We supply robotics teaching equipment to universities and research groups, and want to add a six-legged walking robot with a camera arm.
Students will program it, take it apart and rebuild it.

1. We need 400 a year.
2. It walks on dry indoor floors with at least three feet down, carrying everything listed here. Standing, its body clears the floor by 65 mm or more.
3. Standing with its arm folded, it fits within 480 × 480 × 400 mm. It weighs no more than 4 kg with its battery.
4. The arm holds 200 g at 270 mm or more from its shoulder and can turn it to either side. It grips objects up to 50 mm wide, and picks them off the floor ahead of the front feet.
5. Our depth camera looks the way the hand points. It measures 75.5 × 21.8 × 20.7 mm, weighs 55 g and has two M3 holes 40 mm apart in its back.
6. Our lidar sees 180° ahead. It has a 38 mm square base with four M2.5 holes on a 23 mm square, is 33.5 mm high, and its beam lies 27 mm above its base.
7. It carries our computer, which runs on 9 to 20 V: a 100 × 79 mm board with four holes at 86 × 58 mm, and a 15 W module with a fan. It also carries our 77 mm round microphone array, a speaker, and a 0.91 inch display that is read from the front.
8. It runs for 40 minutes on its own 11.1 V lithium pack at a mean draw of 50 W. The pack can be changed in class without dismantling the rest.
9. One switch cuts all drives.
10. Students can replace any drive with hand tools.

**Design reasoning**

**What the feet and the hand ask for**

I start with a mass budget. Six legs take 1.34 kg, the hull with its hip drives and buffers 0.60, the battery 0.27, computer and sensors 0.47, the arm's deck 0.18, and turntable and arm 0.50. That is 3.36 kg, and I design for 3.4.

With three feet down, one middle foot stands against two corner feet. The middle foot is 205 mm from the centreline and the corner feet 144 mm, so the middle one takes 144/349, or 41 per cent. With a 200 g load that is 0.413 × 3.6 × 9.81 = 14.6 N. I use 17 N for the structure, to allow for sway.

The hand's load acts 308 mm from the shoulder at full reach: 0.2 × 9.81 × 0.308 = 0.60 N·m. The arm's own weight roughly doubles that, to an estimated 1.2 N·m.

**Three joints in a leg**

Two joints, swing and lift, would save six drives. But the foot stands 131.5 mm from its swing axis, so at 20° of swing it would run 131.5 × (1 − cos 20°) = 7.9 mm off a straight track and scrub. A knee removes that, so each leg has three joints.

I stand the shin upright. The foot is then only 10 mm outside the knee axis, and the knee carries 17 × 0.010 = 0.17 N·m. The lift joint has the hard work: its lever is 83 mm with the thighs at 40°, as the robot crouches, and 86.5 mm at 25°, as it stands, so 14.6 N asks up to 1.26 N·m, and a brief sway to 17 N up to 1.47. I choose a 35 kg·cm bus servo, with 3.4 N·m at stall. Its maker gives no continuous rating, so I take two fifths of stall, 1.4 N·m.

A single-shaft servo would take the leg's bending on one overhung output: 17 N × 0.1315 m = 2.24 N·m at the swing axis. A twin-shaft servo has a horn on each face. A fork across both turns that moment into a pull and a push of 2.24 / 0.0413 = 54 N in its cheeks. So every leg joint is a servo with a fork, and needs no other bearing. Two identical forks, back to back and crossed, join swing to lift.

**Where the battery, computer and lidar go**

The hip servos lie between two hull plates, 35 mm over their outsides. The middle servos' tails end 38.6 mm from the centreline, which leaves 77 mm for a 43 mm wide pack and the leads. A 30 mm pack under the computer and arm deck instead would lift them by as much, and the robot from 382 to 412 mm, which is too high. The pack goes in the hull, on a hatch with padded flanges.

The computer stands over the hull's rear, with the microphone array on the roof above it. The lidar could stand on that roof too, but the arm's 42 mm wide shoulder, 105 mm ahead, would hide 23° straight in front. I put it at the front of the hull, under the deck that carries the arm. The deck's sides are cut away at beam height, which opens 222°.

**An arm that gets lighter outward**

Base, shoulder, elbow, wrist pitch and wrist roll place the hand. Base and shoulder use the leg servo, whose 1.4 N·m covers the shoulder's 1.2. Further out I want a smaller case. The 12 kg·cm size, taken as 0.5 N·m continuous, suits the wrist's estimated 0.42. It fails at the elbow, where the payload alone asks 0.2 × 9.81 × 0.228 = 0.45 N·m and the total is about 0.76. The elbow gets the same case with 1.75 times the gear ratio: 2.1 N·m at stall, so 0.84 continuous, and slower.

The base servo stands upright under the arm, so here a fork cannot share the tipping moment. A 40 × 52 × 7 ball bearing carries it. Its hub is centred on the servo's horn by a 20.04 mm pilot and screwed tight. A shim, picked from 0.3 to 0.8 mm, fills the measured gap, so that the screws don't pull on the servo's own bearings.

The camera stands on the wrist housing, on the arm's side of the roll joint. It follows the hand's direction and its picture stays level when the hand rolls. A mast on the hull would be simpler, but could not follow the hand.

Jaws on plain pivots would meet a wide object at an angle. Two geared cranks of 31 mm, each with a parallel guide link, keep the jaws parallel from shut to 60 mm. At 0.5 N·m they press with at least 0.5 / (2 × 0.031) = 8 N. Between two rubber tips, 200 g then needs a friction of 2 / (2 × 8) = 0.125, and dry rubber gives over 0.5.

**Making 2,400 legs a year**

Moulded shells would need a tool for each of more than twenty frame shapes. I use 5052 aluminium, laser-cut, bent and anodised: 1.5 mm in general, 2 mm for hip forks, foot holders and the gripper's plate, 3 mm for its guide links, 1.2 mm for thigh and shoulder covers. Bends have an inside radius of one thickness and relief slits beside flanges. Sheet of 1.5 mm is too thin to tap, so it gets self-clinching nuts. Forks and channels have 0.15 mm of play a side, and the screws draw them home.

Gripper block, cranks, fingers and bearing seat are milled from 6061, and the hub is turned. Feet and finger tips are moulded rubber. The microphone housing is moulded ABS, because the wireless aerials sit inside it.

**Leads and current**

All 24 servos stalled would draw 20 × 3 + 4 × 1.1 = 64 A. The pack's fuse and the main switch are for 30 A, so the controller starts the limbs in turn and holds the servos to 24 A. Each large servo has its own lead and slow 3 A fuse, which its stall current does not open. The four small ones share two outlets.

The leg leads follow each leg's rear side in clips. The arm's leads cross shoulder, elbow and wrist pitch on their axes, where their length does not change, and have loops at the base and the wrist roll. The servo leads enter the links by windows large enough for their plugs.

**Building and repairing it**

Legs are built from the foot up. The hip servos go on the upper hull plate, then walls, deck sides, lidar, display and lower plate, and the buffers' rubber is screwed on under it. The legs follow, then control board, deck, computer and roof. The arm goes on from the shoulder outward, and the battery last, from below.

**Check against the brief**

- Volume, 400 a year: met; only foot, finger tip and microphone housing need moulds.
- Walking on three feet: not yet sure. With the arm folded and the thighs at 25°, the middle lift joint needs 1.26 N·m in mid-stride and 1.39 at 20° of swing, where the lever is 95 mm. Two fifths of 35 kg·cm is 1.37 before rounding, so the controller must keep the swing within 15°, where 1.33 is needed. That leaves almost nothing over, so the servo's heating at this load must be tested before release. With the load held out sideways, the weight shifts by 1.2 / 35 = 34 mm and the middle lift joint needs about 1.55 N·m in mid-stride and 1.7 at 20° of swing, more than its 1.4. So the controller folds the arm back over the centreline before the robot walks, with or without a load.
- Clearance: met. The hip screws are 97 mm up and the rubber buffers reach 25.5 mm lower, which leaves 71.5 mm. With the thighs at 40° it crouches to 52 mm to pick off the floor.
- Size: met, about 439 × 406 × 382 mm.
- Mass: met on the estimate, 3.4 kg; to be weighed.
- 200 g at 270 mm: reach met, 301 mm with a 50 mm object; holding it there isn't shown. A thin object lies at 315 mm, which leaves the elbow about 8 per cent in hand on a rating that I only assume. Its servo is a purchase specification still to be confirmed, and 0.84 N·m continuous must be written into it.
- Turning to either side: met, ±120°.
- Grip: met, 60 mm.
- Floor pick-up: met. With the upper arm level and the rest 68° down, jaws opened to 55 mm reach the floor about 215 mm ahead of centre; the front legs end at 201 mm.
- Camera: direction met. The tips lie about 30° below its axis, so whether it sees them is to be tested.
- Lidar: met while the robot stands. With the thighs at 40° the front ones would rise 5 mm above the beam, and each would hide about 20°, between 51° and 71° off straight ahead. At 25° the hull stands 20 mm higher, with the beam at 165 mm and the thighs' crests at 158 mm, 7 mm under it. That is the normal stance, and 40° is kept for picking off the floor. A front leg still rises into the beam as it steps, so 180° is missed for that moment. The controller can fill the gap from scans taken with the foot down. The buyer must still be asked whether that will do; if not, the front steps must stay under the beam.
- Computer, microphones, speaker and display: all have their places. The board sits on its 86 × 58 mm holes and gets 9.6 to 12.6 V, the 77 mm array has 79 mm inside its housing, and the display is in the front panel. Cooling is open: the fan has only 3 mm under the roof, so the module's temperature at 15 W must be measured.
- Running time: met at 50 W with a new pack, since 11.1 × 3.5 = 38.9 Wh against 33.3. A pack that has lost more than 14 per cent falls short, and must be replaced. The draw in steady walking is to be tested.
- Pack change: met, four screws and one plug from below.
- One switch: met, in the rear panel. The servos have no brakes, so the arm and body sink when it is used. A finger under the hull could be caught, so four rubber buffers reaching 25 mm below the hip screws stop the body first. Each is one of the legs' rubber feet on a 22 mm steel pillar, and needs no mould of its own. Nothing stops the arm yet: if it comes down hard with 200 g, the shoulder needs a spring or a brake.
- Drive replacement: met with screwdriver, hex keys and a small spanner. A hip servo is slow work: its leg and the lower plate come off, and so does the computer stack or arm deck over its upper screws.

The arm can reach the microphone housing, deck and legs, and only the controller keeps it off them. Students write the programs, so this guard must sit in the control board, where they can't switch it off.

design.py (build123d, millimetres) builds the pieces and their assembly, and ends with product, the parts list, where each made piece names the folder of its shop programs. Its other words: bodies: what moves as one, the first standing still; joins: how the copies of a body hold; joints: a tree, each at 0 in the pose drawn; loops: pins that close a linkage; couples: gears, screws, belts and cables; cables: drawn only; order: each copy with the way it comes from, and how far; show: about six seconds of the product at work; yearly: how many are made in a year; spec: the ratings, loads, sizes and flows of such a product; drives: what moves each axis; tools: tool points with their payload; balances: it walks, flies, swims or balances. Part 1 of 4:

FILE: design.py
"""Six-legged walking robot with a camera arm. +X is its left, -Y its front."""

import math
from functools import cache

from build123d import *


# Sheet: frames and covers. Every bend has an inside radius of one thickness.
SHEET, COVER, HEAVY_SHEET = 1.5, 1.2, 2
RELIEF = 1.5  # width of the slit beside a flange
M2, M25, M3 = 2.0, 2.5, 3.0  # tapped holes
M2_FREE, M25_FREE, M3_FREE = 2.4, 2.9, 3.4
M2_SEAT, M25_SEAT, M3_SEAT = 3.6, 3.8, 4.4  # holes for miniature self-clinching nuts: 1.5 sheet is too thin to tap
CLINCH_NUTS = {M2: (M2_SEAT, 0.8, 4.1, 1.65), M25: (M25_SEAT, 0.6, 5.6, 1.4), M3: (M3_SEAT, 1.45, 4.9, 1.9)}  # seat, length of the shank, diameter and length of the body
M2_SUNK, M2_COUNTERSINK = 2.6, 4.5  # for an ISO 10642 head
STANDOFF_D = 4.2  # seat of a self-clinching standoff
DRIVER_HOLE = 7
FORK_PLAY = 0.15  # on each side of what slides into a bent fork or channel; the screws then draw the cheeks home

# Bus servos. Nose, tail and holes are measured from the output axis, faces from the middle of the case.
LARGE = dict(nose=10.1, tail=35.1, half=12.35, face=16, band=17.5, band_half=6.3, band_end=33.5, holes=(8.3, 32.75), across=10.25, seams=(5.5, -7.5), recess=0.2)
SMALL = dict(nose=10.3, tail=24.9, half=13.1, face=12.5, band=13.6, band_half=8.8, band_end=21.8, holes=(6.9, 20.2), across=11.5, seams=(9, -10), recess=0)
HORN_FACE, HORN_R, HORN_T, HORN_LEAD_IN = 19.5, 10, 3, 0.6
HORN_BOLT_R = 7  # standard horn: M2 on a 14 mm circle
HORN_ROOM, HORN_EYE = 10.5, 8
SHAFT_D = 5.9
CASE_HOLE_DEPTH = 6
SOCKET_AT, SOCKET_SIDE, SOCKET_DEPTH = 13.2, 3.8, 6.5  # two three-pin sockets on the idler face
PLUG, PLUG_GRIP = (3.9, 7.2, 5), 0.04
FORK_INSIDE = HORN_FACE + FORK_PLAY
FORK_HALF = FORK_INSIDE + SHEET
CASE_PLATE = LARGE["face"] + SHEET  # the outside of a flat plate on a large servo

# Legs
HIP_Z = 100.5  # as the hull is drawn; at the end the whole robot is raised to stand on its feet
CORNER_X, CORNER_Y, MIDDLE_X, CORNER_ANGLE = 51.5, 93.5, 73.7, 45
HIP_LINK, HIP_FORK_R, HIP_CHAMFER, HIP_FORK_HALF = 45, 10.25, 7.5, FORK_INSIDE + HEAVY_SHEET
THIGH_RISE = 25  # at 40 the front thighs would stand in the lidar's beam
KNEE = (71, -29.5)  # along and across the lift servo
THIGH_WEB, THIGH_HALF, THIGH_PEAK, THIGH_SLOPE, THIGH_HEEL = 39.5, 13.8, 60.7, 63.5, 43.5
THIGH_WINDOW = [(46, 7.5), (46, -10, 1), (48, -11.9, 1), (61.7, -1.2), (58, 7.5, 1)]
KNEE_WINDOW = [(52, -16, 1), (63.8, -6.3), (65.2, -6.6), (70.5, -17.5), (60, -24.5)]
KNEE_BOSS_R = 15
THIGH_COVER_START, THIGH_COVER_RUN, THIGH_COVER_HALF = 42.8, 31, HORN_FACE
THIGH_SLOT = [(8, 4, 1), (22, 4, 1), (25, 8, 1), (25, 11.5, 1), (8, 11.5, 1)]
RIVET_D, RIVET_DROP, RIVET_BACK, RIVET_ON, RIVET_TAB, RIVET_BOSS_R = 3, 6.6, 13.5, 15.5, 8.8, 4.3
SEAT_LUG = 6.6
GUARD_FRONT, GUARD_CHAMFER, GUARD_TOP, GUARD_BOTTOM = 22.3, 7, -11, -38.7
GUARD_HALF = CASE_PLATE + FORK_PLAY
GUARD_VENTS, GUARD_SCREW_Z = (-19.2, -24.7), -33.7
SHIN_SCREWS = [(-5.2, -46.3), (8, -46.3)]
SHIN_FRONT, SHIN_HALF, SHIN_CHAMFER, SHIN_TOP, SHIN_END = GUARD_FRONT - SHEET, LARGE["face"], 6.4, -36, -114.3
SHIN_WINDOWS = [[(-2.2, -50.5, 0.6), (10.7, -50.5, 0.6), (10.7, -55.5, 0.6), (-0.3, -55.5, 0.6)],
                [(5.2, -72.8, 1.5), (11.3, -72.8, 0.6), (11.3, -83.8), (5.7, -81)],
                [(5.9, -84), (11.3, -86.8), (11.3, -98, 0.6), (6.8, -98, 1.5)]]
CHEVRON_Z, CHEVRON_PITCH, CHEVRON_HALF, CHEVRON_DIP, CHEVRON_BAR = -44.3, 10.7, 6.5, 4.7, 3.4
FOOT_X, FOOT_R, FOOT_SCREWS = 9.7, 9.2, (-105.1, -110.1)
FOOT_HOLDER_HALF = SHIN_HALF - SHEET - FORK_PLAY
INSERT_D, INSERT_L = 4, 5
LEAD_CLIP, LEAD_CHANNEL, LEAD_CLIP_BASE = (4, 10.4), (8.6, 1.5), 2.3  # holds two flat leads side by side, above the horn screws' heads
FLANK_CLIP_AT, FORK_CLIP_AT, BAND_CLIP_AT = -10, 33.7, 28  # from the swing axis, on its servo and on the lift fork; from the lift axis, on its servo

# Hull
HULL_TOP, HULL_BOTTOM = HIP_Z + CASE_PLATE, HIP_Z - CASE_PLATE
HULL_END, PANEL_HALF, PANEL_BEND_HALF, PANEL_LIP = 110.5, 41, 33, 10.5
WALL_LINE = [(54, 16.5), (41.5, 29), (41.5, 48), (49.5, 70)]
WALL_TAB, WALL_TAB_REACH, WALL_SCREW_IN = 9, 9, 6.2
CORNER_SCREWS, HULL_PILLAR_FLATS = [(-38, -105), (38, -105)], 3  # the front corners of the plates are screwed to two pillars behind the panel's ears
SERVO_WINDOW_HALF = 7.7
DISPLAY_Z, DISPLAY_WINDOW, DISPLAY_FRAME, DISPLAY_SCREW = 103.8, (34, 11), (40, 16), (8, 93.6)
LIDAR_Y, LIDAR_W, LIDAR_BASE, LIDAR_H, LIDAR_D, LIDAR_SCREW = -90.5, 38, 20.5, 33.5, 35.3, 11.5
BATTERY, BATTERY_Y, BAY_ROOM, PAD = (43, 90, 30), 6, 2.5, (30, 60, 5)
PACK_ROOM, SIDE_PAD = 2, (9, 16, 3)  # a wrapped pack strays and swells by up to 2 mm: it has this room on every side, filled by foam that it squeezes by a third
TRAY_FLANGE, TRAY_FLANGE_Y = (16, 13), 35  # width and straight height of the six flanges, and the place of those at the sides
TRAY_FLARE, FLARE_ROOM = (5, 25), 6.2  # length and angle of their ends, which lean away from the pack, and how far from it the hull is notched for them
PLUG_BAY = (30, 82)  # width and rear end of the opening behind the hatch, through which finger and thumb reach the pack's plug
XT60, XT60_TONGUE, XT60_GRIP, XT60_PITCH, XT60_PIN = (8.2, 15.8, 16), (6.4, 13.6, 7.5), 8, 7.2, 4.3  # standard XT60 pair: the socket, and the plug's tongue and grip
FUSE, FUSE_BLADE, FUSE_PITCH, FUSE_Z = (10.9, 8.8, 3.8), (2.8, 7.5, 0.8), 8.1, 20  # standard mini blade fuse, in the pack's front end
TRAY_SCREWS = [(x, BATTERY_Y + y) for x in (-28.5, 28.5) for y in (-20, 20)]
LEAD_SLOT = (17, -46, 15, 13)  # middle and size of the two cable ways in the hull top
POWER_SLOT = (0, 84, 32, 10)  # and of the way for the switch's and the charger's wires
SLOT_CORNER, EDGING = 3, 0.8  # all three are lined with edging strip
LEAD_HOLE_AT, LEAD_HOLE_D = 40, 10  # each swing servo's lead leaves the hull behind its tail, over edging strip
SWITCH_X, JACK_X, SWITCH_HOLE, SWITCH_TAB = -9, 16, (27.5, 11), 4  # in the rear panel
BUFFERS = [(x, y) for x in (-37.5, 37.5) for y in (-52, 52)]  # the hull sits down on four rubber feet, clear of the tray's way out
BUFFER_FLATS, BUFFER_PILLAR_H, BUFFER_STUD, BUFFER_THREAD = 5, 22, 4, 8

# Deck and turntable
DECK_Z, DECK_HALF, DECK_FRONT, DECK_REAR, RISER_LEAN = 157, 28.7, -111, -16.5, 5.5
DECK_TOP = DECK_Z + SHEET
RISER_WINDOW, RISER_WINDOW_AT = (43, 7), 9.8
DECK_SLIT = (-94.5, 19, 1.5)  # middle, length and width
GROMMET, GROMMET_BORE = (14.4, RISER_WINDOW[1]), (12, 2.9)  # in the window's right end
DECK_SCREWS = [(x, y) for x in (-25, 25) for y in (-107, -22.7)]
SIDE_X, SIDE_KNEE_Z, SIDE_TOP_X, SIDE_FLANGE_X, SIDE_FOOT_X = 35.5, 148.3, 29.3, 21.3, 24.5
SIDE_SCREWS, SIDE_OPENING = [(x, y) for x in (-28.7, 28.7) for y in (-103.5, -31)], -76.7
SIDE_WINDOWS = [[(-66, 144.5, 0.5), (-54, 144.5, 0.5), (-62.8, 132.3, 0.5), (-68.2, 139.5, 0.5)],
                [(-80, 134.2, 0.5), (-71, 136.6, 0.5), (-67.8, 131.7, 0.5), (-80, 129.8, 0.5)],
                [(-99, 128.4), (-86, 132.6, 0.5), (-86, 129.2, 0.5), (-98.6, 127.4)]]
ARM_Y = -55
BEARING = (40, 52, 7)  # 6808
BEARING_SEAT_D, BEARING_LIP_D, SEAT_LIP, SEAT_POST_D = 58, 49.4, 1.6, 6
BEARING_NIP = 0.2  # both rings stand this proud, so that the screws of ring and disc squeeze them even if the bearing is 0.12 under its width
BEARING_Z = DECK_TOP + SEAT_LIP
TABLE_Z = BEARING_Z + BEARING[2]
SHIM_D, SHIM_T = 19, 0.5  # between horn and hub; picked from 0.3 to 0.8 to fill the gap as measured, so that the screws do not pull on the servo's bearings
HUB_Z = DECK_Z - LARGE["face"] + HORN_FACE + SHIM_T
HUB_POCKET_D, HUB_FLOOR, HUB_SPIGOT = 24, 2, BEARING[0] + 0.01  # k5 in the bore of the 6808
HUB_SHOULDER_D = 43
HUB_PILOT_D, HUB_PILOT, PILOT_LEAD_IN = 2 * HORN_R + 0.04, 2.1, 0.3  # centres the hub on the rim of the standard horn
SEAT_HOLE = 3.6  # coarse for M3: the seat finds its place round the bearing before its screws are tightened
RING_D, DISC_D = 70, 47.4
RING_SCREWS = [(x, y) for x in (-17.5, 17.5) for y in (-26, 26)]
DISC_SCREWS = [(x, y) for x in (-7.5, 7.5) for y in (-15.8, 15.8)]
SEAT_SCREWS = [(17.5, 0), (0, 17.5), (-17.5, 0), (0, -17.5)]

# Arm
SHOULDER_Z, ARM_LINK = 209.2, 80
SHOULDER_ANGLE, ELBOW_ANGLE, WRIST_ANGLE = 38.5, 90, 69
SHOULDER_COVER_FRONT, SHOULDER_COVER_TOP, SHOULDER_COVER_BOTTOM = 14.6, -5.6, -36.7
SHOULDER_COVER_HALF = LARGE["face"] + FORK_PLAY + COVER
ARM_HALF, ARM_FORK_WEB, ARM_CHAMFER, ARM_TOE, ARM_END = 14.7, 27.5, 7, -2.5, 92
ARM_SIDE, ARM_COVER_HALF = SMALL["face"] + SHEET, SMALL["face"] - FORK_PLAY
ARM_SCREWS = [(x, z) for x in (34.2, 49) for z in (-8.2, 8.2)]
ARM_WEB_HOLE, ARM_END_HOLE = 7, 17.5
ARM_WINDOW, WRIST_WINDOW = (44, 13, 8.6), (16.5, 7, 9.6)  # middle, length and height; a lead's plug passes through each
CLIP_AT, CLIP_EYE, CLIP_BORE = 54, 10.5, 6  # the clips for the arm's leads
WRIST_FRONT, WRIST_TOP, WRIST_BOTTOM, WRIST_CHAMFER = 47.5, 13, -26.3, (5.3, 6.2)
WRIST_SCREW = (8, 17.3)
ROLL_CENTRE = WRIST_FRONT - SHEET - SMALL["face"]
CAMERA, CAMERA_Z, CAMERA_SCREW = (21.8, 75.5, 20.7), 47.3, 20
CAMERA_SOCKET_Y, TYPE_C = -30, (6.5, 8.3, 2.5)  # USB type C
CAMERA_LENSES = [(-20, 7), (0, 3.6), (10, 7.4), (19.7, 7.4)]

# Gripper, in the wrist's frame
BLOCK_START, BLOCK_END, BLOCK_HALF, BLOCK_H = ROLL_CENTRE + HORN_FACE, 69, 9.5, 7
BLOCK_WALL, BLOCK_GROOVE, BLOCK_CORE = 2, 4.6, 4.8
BLOCK_NOTCH = (3.5, 7.5, 1.6)  # depth, width and corner, over the horn's middle screw
BLOCK_SCREW = (63.5, 2.6)
DOWEL, DOWELS, DOWEL_PROUD = (2.5, 6), [(59, 0), (66.5, 0)], 1.8  # two ISO 2338 pins locate the plate on the block and take its side load
DOWEL_PRESS, DOWEL_SLIP, DOWEL_HOLE_DEPTH = 2.48, 2.53, 5.2  # reamed, in the block and in the plate
DOWEL_SLOT = (3, 2.55)  # length and width: in the plate the front dowel has a round hole, and the rear one a milled slot that points at it
PALM_START, PALM_NECK = 56, 6  # the plate's end under the block
PALM_EAR, PALM_EAR_R = (63, 13.4), 4.5
PALM_T, PALM_TOP = 2, -BLOCK_H / 2
MODULE, TEETH, SECTOR_TEETH, FIRST_TOOTH, BACKLASH = 1.5, 19, 7, -72, 0.2
CRANK_PIVOT, GUIDE_PIVOT = (86, MODULE * TEETH / 2), (106, 4.75)
CRANK, CRANK_T, CRANK_ANGLE, CRANK_END_R, CRANK_EYE = 31, 3, 38, 4, 6
CRANK_Z = PALM_TOP - PALM_T - SMALL["face"] + HORN_FACE
PIVOT_D, PIVOT_PLAY, END_PLAY, BUSH_FLANGE_D, BUSH_FLANGE = 4.5, 0.08, 0.1, 6, 0.8
FINGER_T, FINGER_TOP = 6, CRANK_Z - END_PLAY - BUSH_FLANGE
FINGER_PIN = (GUIDE_PIVOT[0] - CRANK_PIVOT[0], GUIDE_PIVOT[1] - CRANK_PIVOT[1])
TIP_START, TIP_END, JAW_FACE, TIP_BACK, TIP_T = 29.7, 43.7, -14.6, -5, 6.6
TONGUE = (10, 4.6, 4)  # length, width and thickness inside the rubber tip
TONGUE_Y, TONGUE_BARB, TIP_STRETCH = -9.8, 0.3, 0.3

# Boards, roof and microphone array
BOARD_T = 1.6
CONTROL_Z = HULL_TOP - SHEET + 6
CONTROL_OUTLINE = [(-38, -18, 2), (38, -18, 2), (38, 11.5, 1), (46, 11.5, 2), (46, 61, 2), (18, 61, 1), (18, 77, 2), (-8, 77, 2), (-8, 61, 1), (-38, 61, 2)]
CONTROL_SCREWS = [(37.5, 18), (37.5, 55), (-33, 55), (-33, 7), (-3, 7), (25, 7), (-2, 31), (12.5, 71)]
BUS_SOCKETS = [(9 * k - 31.5, -11) for k in range(8)]  # right legs from the rear, base and shoulder, the rest of the arm, left legs from the front
USB_SOCKET, LINK_SOCKET, SUPPLY_SOCKETS = (46, 37), (-38, 19), [(-38, 39.5), (-38, 30.5)]
SWITCH_SOCKET, BATTERY_SOCKET, CHARGE_SOCKET = (-18, 62), (0, 66.5), (23, 61)
COMPUTER_Z, COMPUTER_TOP = HULL_TOP - SHEET + 22, 146.3
COMPUTER_SCREWS = [(x, y) for x in (-24, 34) for y in (7, 93)]  # 58 x 86, the carrier board's pattern
PILLAR_H = 11
MODULE_Z, MODULE_T, MODULE_SCREWS = COMPUTER_TOP + 7.2, 1.3, [(42, 21.5), (42, 82)]
COOLER_SCREWS = [(x, y) for x in (9, 37) for y in (31, 73)]
PORT_X, PORT_Y, PORT_Z, INLET = -32.7, (27, 44), (150.3, 158), (79, 152)  # the computer's USB and supply sockets
USB_TONGUE = (9, 12, 4.5)  # USB type A
ADAPTER_SCREWS, HUB_SCREWS = [(41, 11), (-29.5, 12.5)], [(42, 96), (-30, 96.5)]
SCAN_SOCKET, DISPLAY_SOCKET, EXPANSION_SOCKET = (-24, -0.4), (-4, -0.4), (25, 3.6)  # the first is the lidar's
ADAPTER_OUTLINE = [(-33, -1.2, 1.5), (45, -1.2, 1.5), (45, 17.5, 1.5), (-33, 17.5, 1.5)]
HEADER_AT = (5, 3.5)  # standard 40-pin header, 2 x 20 at 2.54: the even pins lie along the carrier's edge, and pin 1 at the end away from its ports
ROOF_Z = 175
ROOF_SCREWS_FRONT, ROOF_SCREWS_REAR = [(-25, -6.6), (25, -6.6)], [(-39, 98.5), (39, 98.5)]
SHIELD_Y, SHIELD_HALF, SHIELD_KNEE_Z, SHIELD_TOP_Y = 109.3, 43, 157, 105.1
SHIELD_SCREWS = [(-27, 101.5), (27, 101.5)]
PANE = (84, 12.5, 1.5)
HUB_Y, HUB_PORTS = 95.5, (-18, -2.5, 13, 28.5)  # the hub's sockets hang under its board and face rearward
HUB_WINDOW = (5.25, 66, 7.5, 2.6)  # their window in the shield: middle, width, and reach below and above the shield's knee
AERIAL, AERIAL_Z = (25, 6, 0.3), 15  # inside the two ends of the plastic microphone housing, 12 above the roof
MIC_Y, MIC_R, MIC_H, MIC_OPENING, MIC_WALL, MIC_DRAFT, MIC_ROUND = 50.5, 42, 27.3, 50, 2, 1, 0.6
MIC_BOX, MIC_PORT = (57.5, 108, 21), (48, 26)
MIC_SCREW, MIC_SCREW_Z, MIC_BOSS, MIC_PEG = (22.5, 47.8), 9.5, (23.2, 38.5, 4.5), (3.3, 2.3)
MIC_BOARD_Z, MIC_BOARD_SCREW_R = 18.4, 29.5
SPEAKER, SPEAKER_SCREW_Y = (40, 56, 15), 32.5
SOUND_WAY, GASKET_T = 30, 5  # the speaker's sound rises through a foam ring and the middle of the array's board


def polar(r, degrees):
    return r * math.cos(math.radians(degrees)), r * math.sin(math.radians(degrees))


def outline(*points):
    """A flat face through the points. A third number rounds that corner."""
    corners = []
    for before, here, after in zip(points[-1:] + points[:-1], points, points[1:] + points[:1]):
        at = Vector(*here[:2])
        if len(here) == 2:
            corners.append([at])
            continue
        back, on = (Vector(*before[:2]) - at).normalized(), (Vector(*after[:2]) - at).normalized()
        half = math.radians(back.get_angle(on)) / 2
        run, sag = here[2] / math.tan(half), here[2] / math.sin(half) - here[2]
        corners.append([at + back * run, at + (back + on).normalized() * sag, at + on * run])
    edges = []
    for corner, following in zip(corners, corners[1:] + corners[:1]):
        if len(corner) == 3:
            edges.append(Edge.make_three_point_arc(*corner))
        if (following[0] - corner[-1]).length > 1e-6:
            edges.append(Edge.make_line(corner[-1], following[0]))
    face = Face(Wire(edges))
    return face if face.normal_at().Z > 0 else -face


def mirrored_x(points):
    """The points, and their images in x = 0 on the way back."""
    return [*points, *((-p[0], *p[1:]) for p in reversed(points))]


def mirrored_y(points):
    """The points, and their images in y = 0 on the way back."""
    return [*points, *((p[0], -p[1], *p[2:]) for p in reversed(points))]


def bent(points, t=SHEET):
    """The section of bent sheet. The points are the corners of one face, and the metal lies to their left."""
    line = [Vector(*p) for p in points]
    lefts = [Vector(a.Y - b.Y, b.X - a.X).normalized() for a, b in zip(line, line[1:])]
    near, far = [], []
    for at, a, b in zip(line, lefts[:1] + lefts, lefts + lefts[-1:]):
        other, turn = at + (a + b) * (t / (1 + a.dot(b))), a.cross(b).Z
        radii = ((), ()) if abs(turn) < 1e-9 else ((2 * t,), (t,)) if turn > 0 else ((t,), (2 * t,))
        near.append((at.X, at.Y, *radii[0]))
        far.append((other.X, other.Y, *radii[1]))
    return outline(*near, *reversed(far))


def flange(width, reach, corner, t=SHEET, root=2):
    """A square flange. Its outside corner is the Y axis: it leaves a face that lies at -X under z = 0, and hangs down."""
    with BuildPart() as part:
        extrude(Plane.XZ * bent([(0, -reach), (0, 0), (-2 * t - root, 0)], t), amount=width / 2, both=True)
        extrude(Plane.YZ * outline(*mirrored_x([(width / 2, 1), (width / 2, -reach, corner)])), amount=20, both=True, mode=Mode.INTERSECT)
    return part.part


def relief(width, t=SHEET, slit=RELIEF):
    """What a face gives up for such a flange, with a slit on each side."""
    depth = 2.5 * t
    with BuildPart() as part:
        extrude(outline(*mirrored_y([(3, width / 2 + slit), (-depth, width / 2 + slit, 0.5)])), amount=t + 0.2, both=True)
    return part.part


def edge_at(origin, outward, normal):
    """Where a flange stands: on the outside corner, with the way out of the face and the face's outside."""
    return Plane(origin, x_dir=outward, z_dir=normal).location


def horn_holes(first=0, count=4, step=90):
    return [polar(HORN_BOLT_R, first + k * step) for k in range(count)]


def case_holes(servo):
    return [(along, side * servo["across"]) for along in servo["holes"] for side in (-1, 1)]


def servo_window(servo, half, hole=M2_FREE):
    """What a plate leaves open on a servo's face: horn, raised band and four screws."""
    with BuildSketch() as window:
        Circle(HORN_ROOM)
        add(outline(*mirrored_y([(0, half), (servo["band_end"] + 0.4, half, 0.6)])))
        with Locations(*case_holes(servo)):
            Circle(hole / 2)
    return window.sketch


HIPS = {"front left": (CORNER_X, -CORNER_Y, -CORNER_ANGLE), "middle left": (MIDDLE_X, 0, 0), "rear left": (CORNER_X, CORNER_Y, CORNER_ANGLE),
        "front right": (-CORNER_X, -CORNER_Y, 180 + CORNER_ANGLE), "middle right": (-MIDDLE_X, 0, 180), "rear right": (-CORNER_X, CORNER_Y, 180 - CORNER_ANGLE)}
HIP_SERVOS = [Pos(x, y) * Rot(0, 0, angle + 180) for x, y, angle in HIPS.values()]
THIGH_CREST = Pos(THIGH_PEAK, 0, THIGH_HALF)
THIGH_FALL = THIGH_CREST * Rot(0, THIGH_SLOPE, 0)
RIVETS = [(p.X, p.Z) for p in ((THIGH_CREST * Pos(-RIVET_BACK, 0, -RIVET_DROP)).position, (THIGH_FALL * Pos(RIVET_ON, 0, -RIVET_DROP)).position)]
KNEE_SCREWS = [(across, -along) for along, across in case_holes(LARGE)]
WALL_PLACES = [Pos(0, 0, HIP_Z) * turn for turn in (Rot(0, 0, 0), Rot(180, 0, 0), Rot(0, 180, 0), Rot(0, 0, 180))]
WALL_TABS = [edge_at(((a[0] + b[0]) / 2, (a[1] + b[1]) / 2, side * LARGE["face"]), (0, 0, side), (b[1] - a[1], a[0] - b[0], 0))
             for a, b in zip(WALL_LINE[:2], WALL_LINE[1:3]) for side in (1, -1)]
WALL_SCREWS = [(p.X, p.Y) for wall in WALL_PLACES for tab in WALL_TABS[::2] for p in [(wall * tab * Pos(0, 0, -WALL_SCREW_IN)).position]]
TRAY_HALF = [size / 2 + PACK_ROOM + SHEET for size in BATTERY[:2]]
TRAY_EDGES = ([edge_at((side * TRAY_HALF[0], y, -SHEET), (side, 0, 0), (0, 0, -1)) for side in (-1, 1) for y in (-TRAY_FLANGE_Y, TRAY_FLANGE_Y)]
              + [edge_at((0, side * TRAY_HALF[1], -SHEET), (0, side, 0), (0, 0, -1)) for side in (-1, 1)])
LIDAR_SCREWS = [(x, LIDAR_Y + y) for x in (-LIDAR_SCREW, LIDAR_SCREW) for y in (-LIDAR_SCREW, LIDAR_SCREW)]
MIC_SCREWS = [(x * MIC_SCREW[0], y * MIC_SCREW[1]) for x in (-1, 1) for y in (-1, 1)]
MIC_BOARD_SCREWS = [polar(MIC_BOARD_SCREW_R, 60 + 120 * k) for k in range(3)]
SHIELD_SLOPE = Plane((0, (SHIELD_Y + SHIELD_TOP_Y) / 2, (SHIELD_KNEE_Z + ROOF_Z) / 2), x_dir=(1, 0, 0), z_dir=(0, SHIELD_KNEE_Z - ROOF_Z, SHIELD_TOP_Y - SHIELD_Y))
RISER = Plane((0, DECK_REAR, DECK_Z), x_dir=(1, 0, 0), z_dir=(0, DECK_Z + SHEET - ROOF_Z, RISER_LEAN))
GRIP_SERVO = Pos(*CRANK_PIVOT, CRANK_Z - HORN_FACE) * Rot(0, 0, -90)


# ---------------------------------------------------------------- legs

def make_hip_fork():
    """Two of these, back to back and crossed, join the swing horns to the lift horns."""
    web = HIP_LINK / 2
    with BuildPart() as fork:
        section = mirrored_y([(-HIP_FORK_R, -HIP_FORK_HALF), (web - HIP_CHAMFER, -HIP_FORK_HALF), (web, HIP_CHAMFER - HIP_FORK_HALF)])
        extrude(Plane.XZ * bent(section, HEAVY_SHEET), amount=HIP_FORK_R, both=True)
        with BuildSketch():
            Circle(HIP_FORK_R)
            Rectangle(web, 2 * HIP_FORK_R, align=(Align.MIN, Align.CENTER))
            Circle(HORN_EYE / 2, mode=Mode.SUBTRACT)
            with Locations(*horn_holes()):
                Circle(M2_FREE / 2, mode=Mode.SUBTRACT)
        extrude(amount=HIP_FORK_HALF, both=True, mode=Mode.INTERSECT)
        with BuildSketch(Plane.YZ.offset(web)):  # each fork's two nuts meet the other's free holes
            with Locations(*horn_holes(0, 2, 180)):
                Circle(M2_SEAT / 2)
            with Locations(*horn_holes(90, 2, 180)):
                Circle(M2_FREE / 2)
        extrude(amount=-HEAVY_SHEET, mode=Mode.SUBTRACT)
    return fork.part


def make_servo_seat():
    """Four lugs round the tail of the lift servo."""
    hole_at, across = LARGE["holes"][1], LARGE["across"]
    toe, inner = hole_at - 3, THIGH_HALF - SEAT_LUG
    with BuildPart() as seat:
        extrude(bent(mirrored_y([(toe, -GUARD_HALF), (THIGH_WEB, -GUARD_HALF)])), amount=THIGH_HALF, both=True)
        side = mirrored_y([(THIGH_WEB, THIGH_HALF), (toe, THIGH_HALF, 2.5), (toe, inner, 2.5), (THIGH_WEB - SHEET, inner)])
        extrude(Plane.XZ * outline(*side), amount=GUARD_HALF, both=True, mode=Mode.INTERSECT)
        with Locations(*[(THIGH_WEB, y, 0) for y in (-GUARD_HALF, GUARD_HALF)]):
            Box(10, 5 * SHEET, 2 * inner, mode=Mode.SUBTRACT)
        with BuildSketch(Plane.XZ):
            with Locations((hole_at, across), (hole_at, -across)):
                Circle(M2_FREE / 2)
        extrude(amount=GUARD_HALF, both=True, mode=Mode.SUBTRACT)
        with BuildSketch(Plane.YZ.offset(THIGH_WEB)):
            with Locations(*horn_holes()):
                Circle(M2_FREE / 2)
        extrude(amount=-SHEET, mode=Mode.SUBTRACT)
    return seat.part


def make_thigh():
    """Two cranked cheeks on a web, from the servo seat to the knee horns."""
    with BuildPart() as thigh:
        reach = KNEE[0] + HORN_R
        extrude(bent(mirrored_y([(reach, FORK_HALF), (THIGH_WEB, FORK_HALF)])), amount=45, both=True)
        with BuildSketch(Plane.XZ):
            front, back = Vector(*KNEE) + polar(HORN_R, 90 - THIGH_SLOPE), Vector(*KNEE) + polar(HORN_R, 222)
            add(outline((THIGH_WEB, THIGH_HALF), (THIGH_PEAK, THIGH_HALF, 2 * COVER), (front.X, front.Y), (back.X, back.Y), (THIGH_HEEL, -THIGH_HALF, 2), (THIGH_WEB, -THIGH_HALF)))
            with Locations(KNEE):
                Circle(HORN_R)
            add(outline(*THIGH_WINDOW), mode=Mode.SUBTRACT)
            add(outline(*KNEE_WINDOW) - Pos(*KNEE) * Face(Wire.make_circle(KNEE_BOSS_R)), mode=Mode.SUBTRACT)
            with Locations(*RIVETS):
                Circle(RIVET_BOSS_R)
                Circle(RIVET_D / 2 + 0.05, mode=Mode.SUBTRACT)
            with Locations(KNEE):
                Circle(HORN_EYE / 2, mode=Mode.SUBTRACT)
                with Locations(*horn_holes()):
                    Circle(M2_FREE / 2, mode=Mode.SUBTRACT)
        extrude(amount=FORK_HALF, both=True, mode=Mode.INTERSECT)
        with BuildSketch(Plane.YZ.offset(THIGH_WEB)):
            with Locations(*horn_holes()):
                Circle(M2_SEAT / 2)
        extrude(amount=SHEET, mode=Mode.SUBTRACT)
    return thigh.part


def make_thigh_cover():
    """Lies flush between the cheeks, on four riveted tabs."""
    end = (THIGH_FALL * Pos(THIGH_COVER_RUN, 0, 0)).position
    tabs = [face * Pos(along, side * THIGH_COVER_HALF) * Rot(0, 0, side * 90) for face, along in ((THIGH_CREST, -RIVET_BACK), (THIGH_FALL, RIVET_ON)) for side in (-1, 1)]
    with BuildPart() as cover:
        extrude(Plane.XZ * bent([(end.X, end.Z), (THIGH_PEAK, THIGH_HALF), (THIGH_COVER_START, THIGH_HALF)], COVER), amount=THIGH_COVER_HALF, both=True)
        with Locations(*tabs):
            add(relief(RIVET_TAB, COVER, COVER), mode=Mode.SUBTRACT)
            add(flange(RIVET_TAB, RIVET_DROP + 4, 4, COVER))
        for side in (-1, 1):
            extrude(THIGH_FALL * outline(*[(x, side * y, r) for x, y, r in THIGH_SLOT]), amount=COVER, both=True, mode=Mode.SUBTRACT)
        with BuildSketch(Plane.XZ):
            with Locations(*RIVETS):
                Circle(RIVET_D / 2 + 0.05)
        extrude(amount=FORK_HALF, both=True, mode=Mode.SUBTRACT)
    return cover.part


def chamfered_channel(back, front, half, chamfer):
    return bent(mirrored_y([(back, -half), (front - chamfer, -half), (front, chamfer - half)]))


def make_knee_guard():
    """Holds the knee servo, and the shin below it."""
    lug_z = -LARGE["holes"][0]
    with BuildPart() as guard:
        extrude(chamfered_channel(-16, GUARD_FRONT, GUARD_HALF, GUARD_CHAMFER), amount=55, both=True)
        window = [(7.7, lug_z + 2.4, 2.2), (7.7, -12), (9.3, -12, 0.6), (9.3, -30, 0.6), (6.7, -30, 1.2), (6.7, -35, 0.6)]
        side = [(GUARD_FRONT, GUARD_TOP), (13.9, GUARD_TOP), (12.3, lug_z + 2.4, 2), *mirrored_x(window), (-13.2, lug_z + 2.4, 2.2), (-13.9, -20), (-15, -25, 5), (-15, -29, 5),
                (-8, -50, 2), (12, -50, 2.5), (13.9, GUARD_BOTTOM), (GUARD_FRONT - SHEET, GUARD_BOTTOM), (GUARD_FRONT - SHEET, -42), (GUARD_FRONT, -42)]
        with BuildSketch(Plane.XZ):
            add(outline(*side))
            with Locations((1.8, -40)):
                SlotOverall(14.3, 3.6, mode=Mode.SUBTRACT)
            with Locations(*KNEE_SCREWS, *SHIN_SCREWS):
                Circle(M2_FREE / 2, mode=Mode.SUBTRACT)
        extrude(amount=GUARD_HALF, both=True, mode=Mode.INTERSECT)
        with BuildSketch(Plane.YZ.offset(GUARD_FRONT)):
            add(outline(*mirrored_x([(7, GUARD_TOP), (4.7, GUARD_TOP - 3, 1)])))
            add(outline(*mirrored_x([(4.8, -41.7), (8, GUARD_BOTTOM), (14, GUARD_BOTTOM), (14, -45)])))
            with Locations(*[(0, z) for z in GUARD_VENTS]):
                SlotOverall(12.6, 2.6)
            with Locations((0, GUARD_SCREW_Z)):
                Circle(M2_FREE / 2)
        extrude(amount=-2 * SHEET, mode=Mode.SUBTRACT)
    return guard.part


def make_shin():
    """A tapered channel with chamfered edges."""
    with BuildPart() as shin:
        extrude(chamfered_channel(-13, SHIN_FRONT, SHIN_HALF, SHIN_CHAMFER), amount=SHIN_END)
        with BuildSketch(Plane.XZ):
            top = GUARD_SCREW_Z + 3.7
            add(outline((SHIN_FRONT, top), (13, top), (13, SHIN_TOP, 0.5), (-12.6, SHIN_TOP, 1), (-3.7, -60, 1.5), (-0.3, -60, 0.6), (3.1, SHIN_END, 2), (SHIN_FRONT, SHIN_END)))
            for window in SHIN_WINDOWS:
                add(outline(*window), mode=Mode.SUBTRACT)
            with Locations(*SHIN_SCREWS):
                Circle(M2_SEAT / 2, mode=Mode.SUBTRACT)
            with Locations(*[(FOOT_X, z) for z in FOOT_SCREWS]):
                Circle(M2_FREE / 2, mode=Mode.SUBTRACT)
        extrude(amount=SHIN_HALF, both=True, mode=Mode.INTERSECT)
        with BuildSketch(Plane.YZ.offset(SHIN_FRONT)):
            with Locations((0, CHEVRON_Z), (0, CHEVRON_Z - CHEVRON_PITCH)):
                add(outline((0, -CHEVRON_DIP), (CHEVRON_HALF, 0), (CHEVRON_HALF, -CHEVRON_BAR), (0, -CHEVRON_DIP - CHEVRON_BAR), (-CHEVRON_HALF, -CHEVRON_BAR), (-CHEVRON_HALF, 0)))
            with Locations((0, -87)):
                SlotOverall(33.3, 3.3, rotation=90)
            with Locations((0, GUARD_SCREW_Z)):
                Circle(M2_SEAT / 2)
        extrude(amount=-SHEET, mode=Mode.SUBTRACT)
    return shin.part


def bent_foot_holder():
    half, lug, height = FOOT_HOLDER_HALF, 6.4, 12
    with BuildPart() as holder:
        with BuildSketch():
            Circle(FOOT_R)
            Circle(M3_FREE / 2, mode=Mode.SUBTRACT)
        extrude(amount=HEAVY_SHEET)
        with Locations(*[edge_at((0, side * half, 0), (0, side, 0), (0, 0, -1)) for side in (-1, 1)]):
            add(flange(lug, height, 1.5, HEAVY_SHEET))
    return holder.part


def make_foot_holder():
    """Closes the shin's end; the foot is screwed to its underside. Its lugs are tapped, one diameter deep."""
    with BuildPart() as holder:
        add(bent_foot_holder())
        with BuildSketch(Plane.XZ):
            with Locations(*[(0, z - SHIN_END) for z in FOOT_SCREWS]):
                Circle(M2 / 2)
        extrude(amount=SHIN_HALF, both=True, mode=Mode.SUBTRACT)
    return holder.part


def make_foot():
    """A rubber dome, moulded over a brass insert."""
    with BuildPart() as foot:
        Sphere(FOOT_R, arc_size1=-90, arc_size2=0, align=(Align.CENTER, Align.CENTER, Align.MAX))
        Cylinder(INSERT_D / 2, INSERT_L, align=(Align.CENTER, Align.CENTER, Align.MAX), mode=Mode.SUBTRACT)
    return foot.part


# ---------------------------------------------------------------- hull

def hull_plate():
    """What the two hull plates share: six servo places, and the screws of the side walls and the pillars."""
    quarter = [(68.5, 13.4, 2.5), (54.5, 16.5, 6), (42, 29, 4), (42, 48, 4), (50, 70), (57.6, 81, 2.5), (CORNER_X, CORNER_Y), (PANEL_HALF, 100), (PANEL_HALF, HULL_END - 0.5, 2)]
    half = [(x, -y, *r) for x, y, *r in reversed(quarter)] + quarter
    with BuildSketch() as plate:
        add(outline(*mirrored_x(half)))
        with Locations(*HIP_SERVOS):
            add(servo_window(LARGE, SERVO_WINDOW_HALF), mode=Mode.SUBTRACT)
        with Locations(*WALL_SCREWS, *CORNER_SCREWS):
            Circle(M2_FREE / 2, mode=Mode.SUBTRACT)
    return plate.sketch


def notched_end(half):
    """The right end of an upright panel that stands between the hull plates, about its middle height."""
    return [(half, -14.5, 1.5), (half, -9, 1), (half - 3.5, -5, 1), (half - 3.5, 5, 1), (half, 9, 1), (half, 14.5, 1.5)]


def make_hull_top():
    """The upper plate, with the front panel and its lower lip bent from it."""
    front = edge_at((0, -HULL_END, HULL_TOP), (0, -1, 0), (0, 0, 1))
    panel = Plane.XZ.offset(HULL_END)
    with BuildPart() as hull:
        with BuildSketch(Plane.XY.offset(HULL_TOP)):
            add(hull_plate())
            with Locations(*COMPUTER_SCREWS, *CONTROL_SCREWS):
                Circle(STANDOFF_D / 2, mode=Mode.SUBTRACT)
            with Locations(*LIDAR_SCREWS):
                Circle(M25_FREE / 2, mode=Mode.SUBTRACT)
            with Locations(*SHIELD_SCREWS, *SIDE_SCREWS):
                Circle(M3_FREE / 2, mode=Mode.SUBTRACT)
            with Locations(LEAD_SLOT[:2], (-LEAD_SLOT[0], LEAD_SLOT[1])):
                RectangleRounded(*LEAD_SLOT[2:], SLOT_CORNER, mode=Mode.SUBTRACT)
            with Locations(POWER_SLOT[:2]):
                RectangleRounded(*POWER_SLOT[2:], SLOT_CORNER, mode=Mode.SUBTRACT)
            with Locations(BATTERY_SOCKET):  # the pack's socket hangs through into the bay
                RectangleRounded(XT60[0] + 2, XT60[1] + 2, 1, mode=Mode.SUBTRACT)
        extrude(amount=-SHEET)
        with Locations(front):
            add(relief(2 * PANEL_BEND_HALF), mode=Mode.SUBTRACT)
        section = [(5 - HULL_END, HULL_TOP), (-HULL_END, HULL_TOP), (-HULL_END, HULL_BOTTOM), (PANEL_LIP - HULL_END, HULL_BOTTOM)]
        extrude(Plane.YZ * bent(section), amount=PANEL_BEND_HALF, both=True)
        with BuildSketch(Plane.XY.offset(HULL_BOTTOM)):  # the lip lets a driver through to the screws above it
            with Locations(*[(x, y + DRIVER_HOLE / 2) for x, y in SIDE_SCREWS + LIDAR_SCREWS if y < PANEL_LIP - HULL_END]):
                SlotCenterToCenter(DRIVER_HOLE, DRIVER_HOLE - 1, rotation=90)
        extrude(amount=SHEET, mode=Mode.SUBTRACT)
        ear = [(PANEL_BEND_HALF - 1, -13.7), (PANEL_BEND_HALF + RELIEF, -13.7), (PANEL_BEND_HALF + RELIEF, -14.5), *notched_end(PANEL_HALF),
               (PANEL_BEND_HALF + RELIEF, 14.5), (PANEL_BEND_HALF + RELIEF, 13.7), (PANEL_BEND_HALF - 1, 13.7)]
        extrude(panel * Pos(0, HIP_Z) * outline(*mirrored_x(ear)), amount=-SHEET)
        with BuildSketch(panel):
            with Locations((0, DISPLAY_Z)):
                RectangleRounded(*DISPLAY_WINDOW, 0.8)
            with Locations(DISPLAY_SCREW, (-DISPLAY_SCREW[0], DISPLAY_SCREW[1])):
                Circle(M3_FREE / 2)
        extrude(amount=-SHEET, mode=Mode.SUBTRACT)
        with BuildSketch(panel):  # the frame round the display is engraved, not embossed
            with Locations((0, DISPLAY_Z)):
                RectangleRounded(DISPLAY_FRAME[0] + 0.4, DISPLAY_FRAME[1] + 0.4, 3.2)
                RectangleRounded(DISPLAY_FRAME[0] - 0.4, DISPLAY_FRAME[1] - 0.4, 2.8, mode=Mode.SUBTRACT)
        extrude(amount=-0.3, mode=Mode.SUBTRACT)
    return hull.part

def make_hull_bottom():
    """The lower plate, with the battery bay and the rear panel"""
    rear = edge_at((0, HULL_END, HULL_BOTTOM), (0, 1, 0), (0, 0, -1))
    with BuildPart() as hull:
        with BuildSketch(Plane.XY.offset(HULL_BOTTOM)):
            add(hull_plate())
            with Locations((0, -HULL_END)):
                Rectangle(2 * (PANEL_BEND_HALF + RELIEF), 2 * PANEL_LIP + 0.6, mode=Mode.SUBTRACT)
            with Locations((0, BATTERY_Y)):
                RectangleRounded(BATTERY[0] + 2 * BAY_ROOM, BATTERY[1] + 2 * BAY_ROOM, 3, mode=Mode.SUBTRACT)
                RectangleRounded(PLUG_BAY[0], PLUG_BAY[1] - BATTERY_Y, 5, align=(Align.CENTER, Align.MIN), mode=Mode.SUBTRACT)
                RectangleRounded(TRAY_FLANGE[0] + 2, BATTERY[1] + 2 * FLARE_ROOM, 1, mode=Mode.SUBTRACT)
                with GridLocations(0, 2 * TRAY_FLANGE_Y, 1, 2):
                    RectangleRounded(BATTERY[0] + 2 * FLARE_ROOM, TRAY_FLANGE[0] + 2, 1, mode=Mode.SUBTRACT)
            with Locations(*BUFFERS):
                Circle(M3_FREE / 2, mode=Mode.SUBTRACT)
            with Locations(*TRAY_SCREWS):
                Circle(M3_SEAT / 2, mode=Mode.SUBTRACT)
            with Locations(*SHIELD_SCREWS, *LIDAR_SCREWS[1::2]):
                Circle(DRIVER_HOLE / 2, mode=Mode.SUBTRACT)
            with Locations(*HIP_SERVOS):
                with Locations((LEAD_HOLE_AT - LEAD_HOLE_D / 4, 0)):
                    SlotOverall(1.5 * LEAD_HOLE_D, LEAD_HOLE_D, mode=Mode.SUBTRACT)
        extrude(amount=SHEET)
        with Locations(rear):
            add(relief(2 * PANEL_BEND_HALF), mode=Mode.SUBTRACT)
            add(flange(2 * PANEL_BEND_HALF, HULL_TOP - SHEET - 0.3 - HULL_BOTTOM, 2))
        with BuildSketch(Plane.XZ.offset(-HULL_END)):
            with Locations((SWITCH_X, HIP_Z)):
                Rectangle(*SWITCH_HOLE)  # standard cut-out of a snap-in rocker switch
            with Locations((JACK_X, HIP_Z)):
                Circle(4.1)
        extrude(amount=SHEET, mode=Mode.SUBTRACT)
    return hull.part


def make_hull_wall():
    """Closes the hull between two hip servos, and holds the plates apart."""
    half = LARGE["face"]
    with BuildPart() as wall:
        extrude(bent(WALL_LINE), amount=half - 0.2, both=True)
        for end, inner in ((WALL_LINE[0], WALL_LINE[1]), (WALL_LINE[3], WALL_LINE[2])):
            along = Vector(*end) - Vector(*inner)
            notch = outline(*mirrored_y([(1, 10.1), (-3.5, 5, 1)]))
            extrude(Plane(end, x_dir=along, z_dir=along.cross(Vector(0, 0, 1))) * notch, amount=SHEET, both=True, mode=Mode.SUBTRACT)
        with Locations(*WALL_TABS):
            add(relief(WALL_TAB), mode=Mode.SUBTRACT)
            add(flange(WALL_TAB, WALL_TAB_REACH, 2.5))
            with Locations(Pos(0, 0, -WALL_SCREW_IN) * Rot(0, 90, 0)):
                Cylinder(M2_SEAT / 2, 2 * SHEET, mode=Mode.SUBTRACT)
    return wall.part


def flared_flange():
    """Stands as a square flange does, and leans outward at its end."""
    wide, high = TRAY_FLANGE
    on, out = polar(*TRAY_FLARE)
    with BuildPart() as part:
        extrude(Plane.XZ * bent([(out, -high - on), (0, -high), (0, 0), (-3 * SHEET, 0)]), amount=wide / 2, both=True)
        fillet([edge for edge in part.edges() if abs(edge.length - SHEET) < 0.01 and edge.center().Z < -high - on / 2], 2)
    return part.part


def make_battery_tray():
    """A hatch under the hull, whose six padded flanges hold the pack"""
    with BuildPart() as tray:
        with BuildSketch():
            RectangleRounded(2 * TRAY_HALF[0], 2 * TRAY_HALF[1], 3)
            with Locations((0, TRAY_SCREWS[0][1] - BATTERY_Y), (0, TRAY_SCREWS[1][1] - BATTERY_Y)):
                SlotCenterToCenter(2 * TRAY_SCREWS[2][0], 10)
            with Locations(*[(x, y - BATTERY_Y) for x, y in TRAY_SCREWS]):
                Circle(M3_FREE / 2, mode=Mode.SUBTRACT)
            with GridLocations(0, 12, 1, 6):
                SlotOverall(24, 4, mode=Mode.SUBTRACT)
        extrude(amount=-SHEET)
        with Locations(*TRAY_EDGES):
            add(relief(TRAY_FLANGE[0]), mode=Mode.SUBTRACT)
            add(flared_flange())
    return tray.part


def make_tray_pad():
    """Foam on the inside of each flange of the tray"""
    with BuildPart() as pad:
        with BuildSketch():
            RectangleRounded(*SIDE_PAD[:2], 1.5)
        extrude(amount=SIDE_PAD[2])
    return pad.part


def make_battery_pad():
    """Foam under the hull top, which the pack squeezes by 30 per cent"""
    with BuildPart() as pad:
        with BuildSketch():
            RectangleRounded(*PAD[:2], 4)
        extrude(amount=PAD[2])
    return pad.part


# ---------------------------------------------------------------- deck and turntable

def make_left_deck_side():
    """Carries the deck over the lidar, and is cut away where the lidar looks out."""
    foot_top = HULL_TOP + 2 * SHEET + 1
    with BuildPart() as side:
        section = [(SIDE_FOOT_X, HULL_TOP), (SIDE_X, HULL_TOP), (SIDE_X, SIDE_KNEE_Z), (SIDE_TOP_X, DECK_Z), (SIDE_FLANGE_X, DECK_Z)]
        extrude(Plane.XZ * bent(section), amount=120)
        with BuildSketch(Plane.YZ):
            add(outline((-110, HULL_TOP), (-110, 124, 2), (-105.5, 131.4, 2), (SIDE_OPENING, 139.3, 1), (SIDE_OPENING, SIDE_KNEE_Z), (DECK_FRONT, SIDE_KNEE_Z), (DECK_FRONT, DECK_Z), (-18.3, DECK_Z), (-18.3, 147, 1),
                        (-25.5, 141, 2), (-25.5, HULL_TOP), (-36, HULL_TOP), (-36, foot_top, 0.8), (-99, foot_top, 0.8), (-99, HULL_TOP)))
            for window in SIDE_WINDOWS:
                add(outline(*window), mode=Mode.SUBTRACT)
        extrude(amount=SIDE_X, mode=Mode.INTERSECT)
        slope = Plane((SIDE_X, 0, SIDE_KNEE_Z), x_dir=(0, 1, 0), z_dir=(DECK_Z - SIDE_KNEE_Z, 0, SIDE_X - SIDE_TOP_X))
        extrude(slope * outline((SIDE_OPENING, -1), (SIDE_OPENING, 2.1, 0.6), (DECK_FRONT, 5.8), (DECK_FRONT, -1)), amount=2 * SHEET, both=True, mode=Mode.SUBTRACT)
        with BuildSketch(Plane.XY.offset(HULL_TOP)):
            with Locations(*SIDE_SCREWS[2:]):
                Circle(M3_SEAT / 2)
        extrude(amount=SHEET, mode=Mode.SUBTRACT)
        with BuildSketch(Plane.XY.offset(DECK_Z)):
            with Locations(*DECK_SCREWS[2:]):
                Circle(M3_SEAT / 2)
        extrude(amount=-SHEET, mode=Mode.SUBTRACT)
    return side.part


def make_right_deck_side():
    return mirror(make_left_deck_side(), Plane.YZ)


def make_deck():
    """Carries the arm. Its rear rises to the roof."""
    under_roof = ROOF_Z - SHEET
    with BuildPart() as deck:
        extrude(Plane.YZ * bent([(DECK_FRONT, DECK_Z), (DECK_REAR, DECK_Z), (DECK_REAR + RISER_LEAN, under_roof), (-2.5, under_roof)]), amount=DECK_HALF, both=True)
        fillet(deck.edges().filter_by(Axis.Z).group_by(Axis.Y)[0], 3)
        with BuildSketch(RISER):
            with Locations((0, RISER_WINDOW_AT)):
                SlotOverall(*RISER_WINDOW)
        extrude(amount=SHEET, mode=Mode.SUBTRACT)
        with BuildSketch(Plane.XY.offset(DECK_Z)):
            with Locations(Pos(0, ARM_Y) * Rot(0, 0, 90)):
                add(servo_window(LARGE, LARGE["band_half"] + 0.4))
            with Locations(*[(x, ARM_Y + y) for x, y in RING_SCREWS]):
                Circle(M3_SEAT / 2)
            with Locations(*DECK_SCREWS):
                Circle(M3_FREE / 2)
            with Locations((0, DECK_SLIT[0])):
                SlotOverall(*DECK_SLIT[1:], rotation=90)
        extrude(amount=SHEET, mode=Mode.SUBTRACT)
        with Locations(*[(across, ARM_Y + along, DECK_TOP) for along, across in case_holes(LARGE)[:2]]):  # the servo's two screws under the hub lie flush
            CounterSinkHole(M2_SUNK / 2, M2_COUNTERSINK / 2, SHEET, 90)
        with BuildSketch(Plane.XY.offset(ROOF_Z)):
            with Locations(*ROOF_SCREWS_FRONT):
                Circle(M3_SEAT / 2)
        extrude(amount=-SHEET, mode=Mode.SUBTRACT)
    return deck.part


SEAT_H = TABLE_Z - BEARING_NIP - DECK_TOP
HUB_H, HUB_SHOULDER = TABLE_Z - BEARING_NIP - HUB_Z, BEARING_Z - HUB_Z
EDGE_BREAK = 0.4


def seat_outline():
    """A ring with four posts for the clamping screws."""
    with BuildSketch() as sketch:
        Circle(BEARING_SEAT_D / 2)
        for x, y in RING_SCREWS[:2]:
            SlotCenterToCenter(2 * math.hypot(x, y), SEAT_POST_D, rotation=math.degrees(math.atan2(y, x)))
        fillet([v for v in sketch.vertices() if abs(math.hypot(v.X, v.Y) - BEARING_SEAT_D / 2) < 0.01 and abs(v.Y) > 1], 2.2)
    return sketch.sketch


def make_bearing_seat():
    """The dark ring round the turntable bearing. Its bore is H7, a slip fit for a 6808, and is cut to its depth from the top face within 0.03."""
    bore, c = BEARING[1] / 2, EDGE_BREAK
    with BuildPart() as seat:
        extrude(seat_outline(), amount=SEAT_H)
        section = outline((0, 0), (BEARING_LIP_D / 2, 0), (BEARING_LIP_D / 2, SEAT_LIP), (bore, SEAT_LIP), (bore, SEAT_H - c), (bore + c, SEAT_H), (0, SEAT_H))
        revolve(Plane.XZ * section, Axis.Z, mode=Mode.SUBTRACT)
        with Locations(*RING_SCREWS):
            Cylinder(SEAT_HOLE / 2, 2 * SEAT_H, mode=Mode.SUBTRACT)
    return seat.part


def make_turntable_hub():
    """Sits in the bore of the 6808, which carries the arm. It is centred on the base servo's horn and screwed tight to it"""
    spigot, shoulder, pocket, pilot, eye, c = HUB_SPIGOT / 2, HUB_SHOULDER_D / 2, HUB_POCKET_D / 2, HUB_PILOT_D / 2, HORN_EYE / 2, EDGE_BREAK
    with BuildPart() as hub:
        section = outline((eye, 0), (pilot, 0, 0.4), (pilot, PILOT_LEAD_IN - HUB_PILOT), (pilot + PILOT_LEAD_IN, -HUB_PILOT), (shoulder, -HUB_PILOT), (shoulder, HUB_SHOULDER), (spigot, HUB_SHOULDER),
                          (spigot, HUB_H - c), (spigot - c, HUB_H), (pocket, HUB_H), (pocket, HUB_FLOOR, 0.4), (eye, HUB_FLOOR))
        revolve(Plane.XZ * section, Axis.Z)
        with BuildSketch():
            with Locations(*horn_holes()):
                Circle(M2_FREE / 2)
            with Locations(*DISC_SCREWS, *SEAT_SCREWS):
                Circle(M25 / 2)
        extrude(amount=HUB_H, both=True, mode=Mode.SUBTRACT)
    return hub.part


def make_horn_shim():
    with BuildPart() as shim:
        with BuildSketch():
            Circle(SHIM_D / 2)
            Circle(HORN_EYE / 2, mode=Mode.SUBTRACT)
            with Locations(*horn_holes()):
                Circle(M2_FREE / 2, mode=Mode.SUBTRACT)
        extrude(amount=SHIM_T)
    return shim.part


def make_turntable_ring():
    """Clamps the bearing's outer ring."""
    with BuildPart() as ring:
        with BuildSketch():
            Circle(RING_D / 2)
            Circle(BEARING_LIP_D / 2, mode=Mode.SUBTRACT)
            with Locations(*RING_SCREWS):
                Circle(M3_FREE / 2, mode=Mode.SUBTRACT)
        extrude(amount=SHEET)
    return ring.part


def make_turntable_disc():
    """Clamps the bearing's inner ring on the hub's shoulder."""
    with BuildPart() as disc:
        with BuildSketch():
            Circle(DISC_D / 2)
            Circle(HUB_POCKET_D / 2 - 2, mode=Mode.SUBTRACT)
            with Locations(*DISC_SCREWS, *SEAT_SCREWS):
                Circle(M25_FREE / 2, mode=Mode.SUBTRACT)
        extrude(amount=SHEET)
    return disc.part


# ---------------------------------------------------------------- arm

def make_shoulder_seat():
    """A cross on the disc, with four lugs for the shoulder servo."""
    hole_z, across, lug = SHOULDER_Z - LARGE["holes"][1] - TABLE_Z - SHEET, LARGE["across"], 5.6
    body_x, body_y = GUARD_HALF - 2.5 * SHEET, across + lug / 2
    with BuildPart() as seat:
        with BuildSketch():
            Rectangle(2 * body_x, 2 * body_y)
            for turn in (0, 90):
                SlotCenterToCenter(2 * SEAT_SCREWS[0][0], 7.5, rotation=turn)
            Circle(HORN_EYE, mode=Mode.SUBTRACT)
            with Locations(*SEAT_SCREWS):
                Circle(M25_FREE / 2, mode=Mode.SUBTRACT)
        extrude(amount=SHEET)
        with Locations(*[edge_at((side * GUARD_HALF, y, 0), (side, 0, 0), (0, 0, -1)) for side in (-1, 1) for y in (-across, across)]):
            add(flange(lug, hole_z + 3, 1.5))
        with BuildSketch(Plane.YZ):
            with Locations((across, hole_z), (-across, hole_z)):
                Circle(M2_FREE / 2)
        extrude(amount=GUARD_HALF, both=True, mode=Mode.SUBTRACT)
    return seat.part


def make_shoulder_cover():
    """One before and one behind the shoulder servo. The origin is on the shoulder's axis."""
    half, front, top, edge = SHOULDER_COVER_HALF, -SHOULDER_COVER_FRONT, SHOULDER_COVER_TOP, -7.9
    with BuildPart() as cover:
        extrude(bent(mirrored_x([(-half, edge), (-half, front)]), COVER), amount=SHOULDER_COVER_BOTTOM)
        with BuildSketch(Plane.YZ):
            add(outline((front, top), (edge - 1.9, top), (edge, top - 1.9), (edge, -29.2, 1), (front, -29.2)))
            with Locations((-LARGE["across"], -LARGE["holes"][0])):
                Circle(M2_FREE / 2, mode=Mode.SUBTRACT)
        extrude(amount=half, both=True, mode=Mode.INTERSECT)
        skirt = half - 2.5 * COVER
        extrude(Plane.XZ.offset(-front) * outline(*mirrored_x([(skirt, -28), (skirt, SHOULDER_COVER_BOTTOM, 0.8)])), amount=-COVER)
        with BuildSketch(Plane.XZ.offset(-front)):
            add(outline(*mirrored_x([(6, top), (3.7, top - 3.2, 0.8)])))
            with Locations((0, -22)):
                SlotOverall(17.4, 1.5, rotation=90)
        extrude(amount=-COVER, mode=Mode.SUBTRACT)
    return cover.part


def half_horn(eye=4.5):
    """An arm cheek takes half the horn: an open eye and five holes."""
    with BuildSketch() as holes:
        Circle(eye)
        with Locations(*horn_holes(-90, 5, 45)):
            Circle(M2_FREE / 2)
    return holes.sketch


def make_arm_fork():
    """The root of the upper arm and of the forearm."""
    knee = ARM_FORK_WEB - ARM_CHAMFER
    with BuildPart() as fork:
        extrude(bent(mirrored_y([(ARM_TOE, -FORK_HALF), (knee, -FORK_HALF), (ARM_FORK_WEB, ARM_CHAMFER - FORK_HALF)])), amount=ARM_HALF, both=True)
        fillet(fork.edges().filter_by(Axis.Y).group_by(Axis.X)[0], 1.5)
        extrude(Plane.XZ * half_horn(), amount=FORK_HALF, both=True, mode=Mode.SUBTRACT)
        with Locations((15.6, FORK_HALF - SHEET - 0.7, 0), (15.6, SHEET + 0.7 - FORK_HALF, 0)):  # windows, through the bend
            Box(2 * 1.5, 8, 10, align=(Align.MIN, Align.CENTER, Align.CENTER), mode=Mode.SUBTRACT)
        for side in (-1, 1):
            extrude(outline((18, side * 22), (18, side * 16), (21.2, side * 16), (24.7, side * 19.5)), amount=5, both=True, mode=Mode.SUBTRACT)
        with BuildSketch(Plane.YZ.offset(ARM_FORK_WEB)):
            Circle(ARM_WEB_HOLE / 2)
            with Locations(*horn_holes(0, 8, 45)):
                Circle(M2_FREE / 2)
        extrude(amount=-SHEET, mode=Mode.SUBTRACT)
    return fork.part
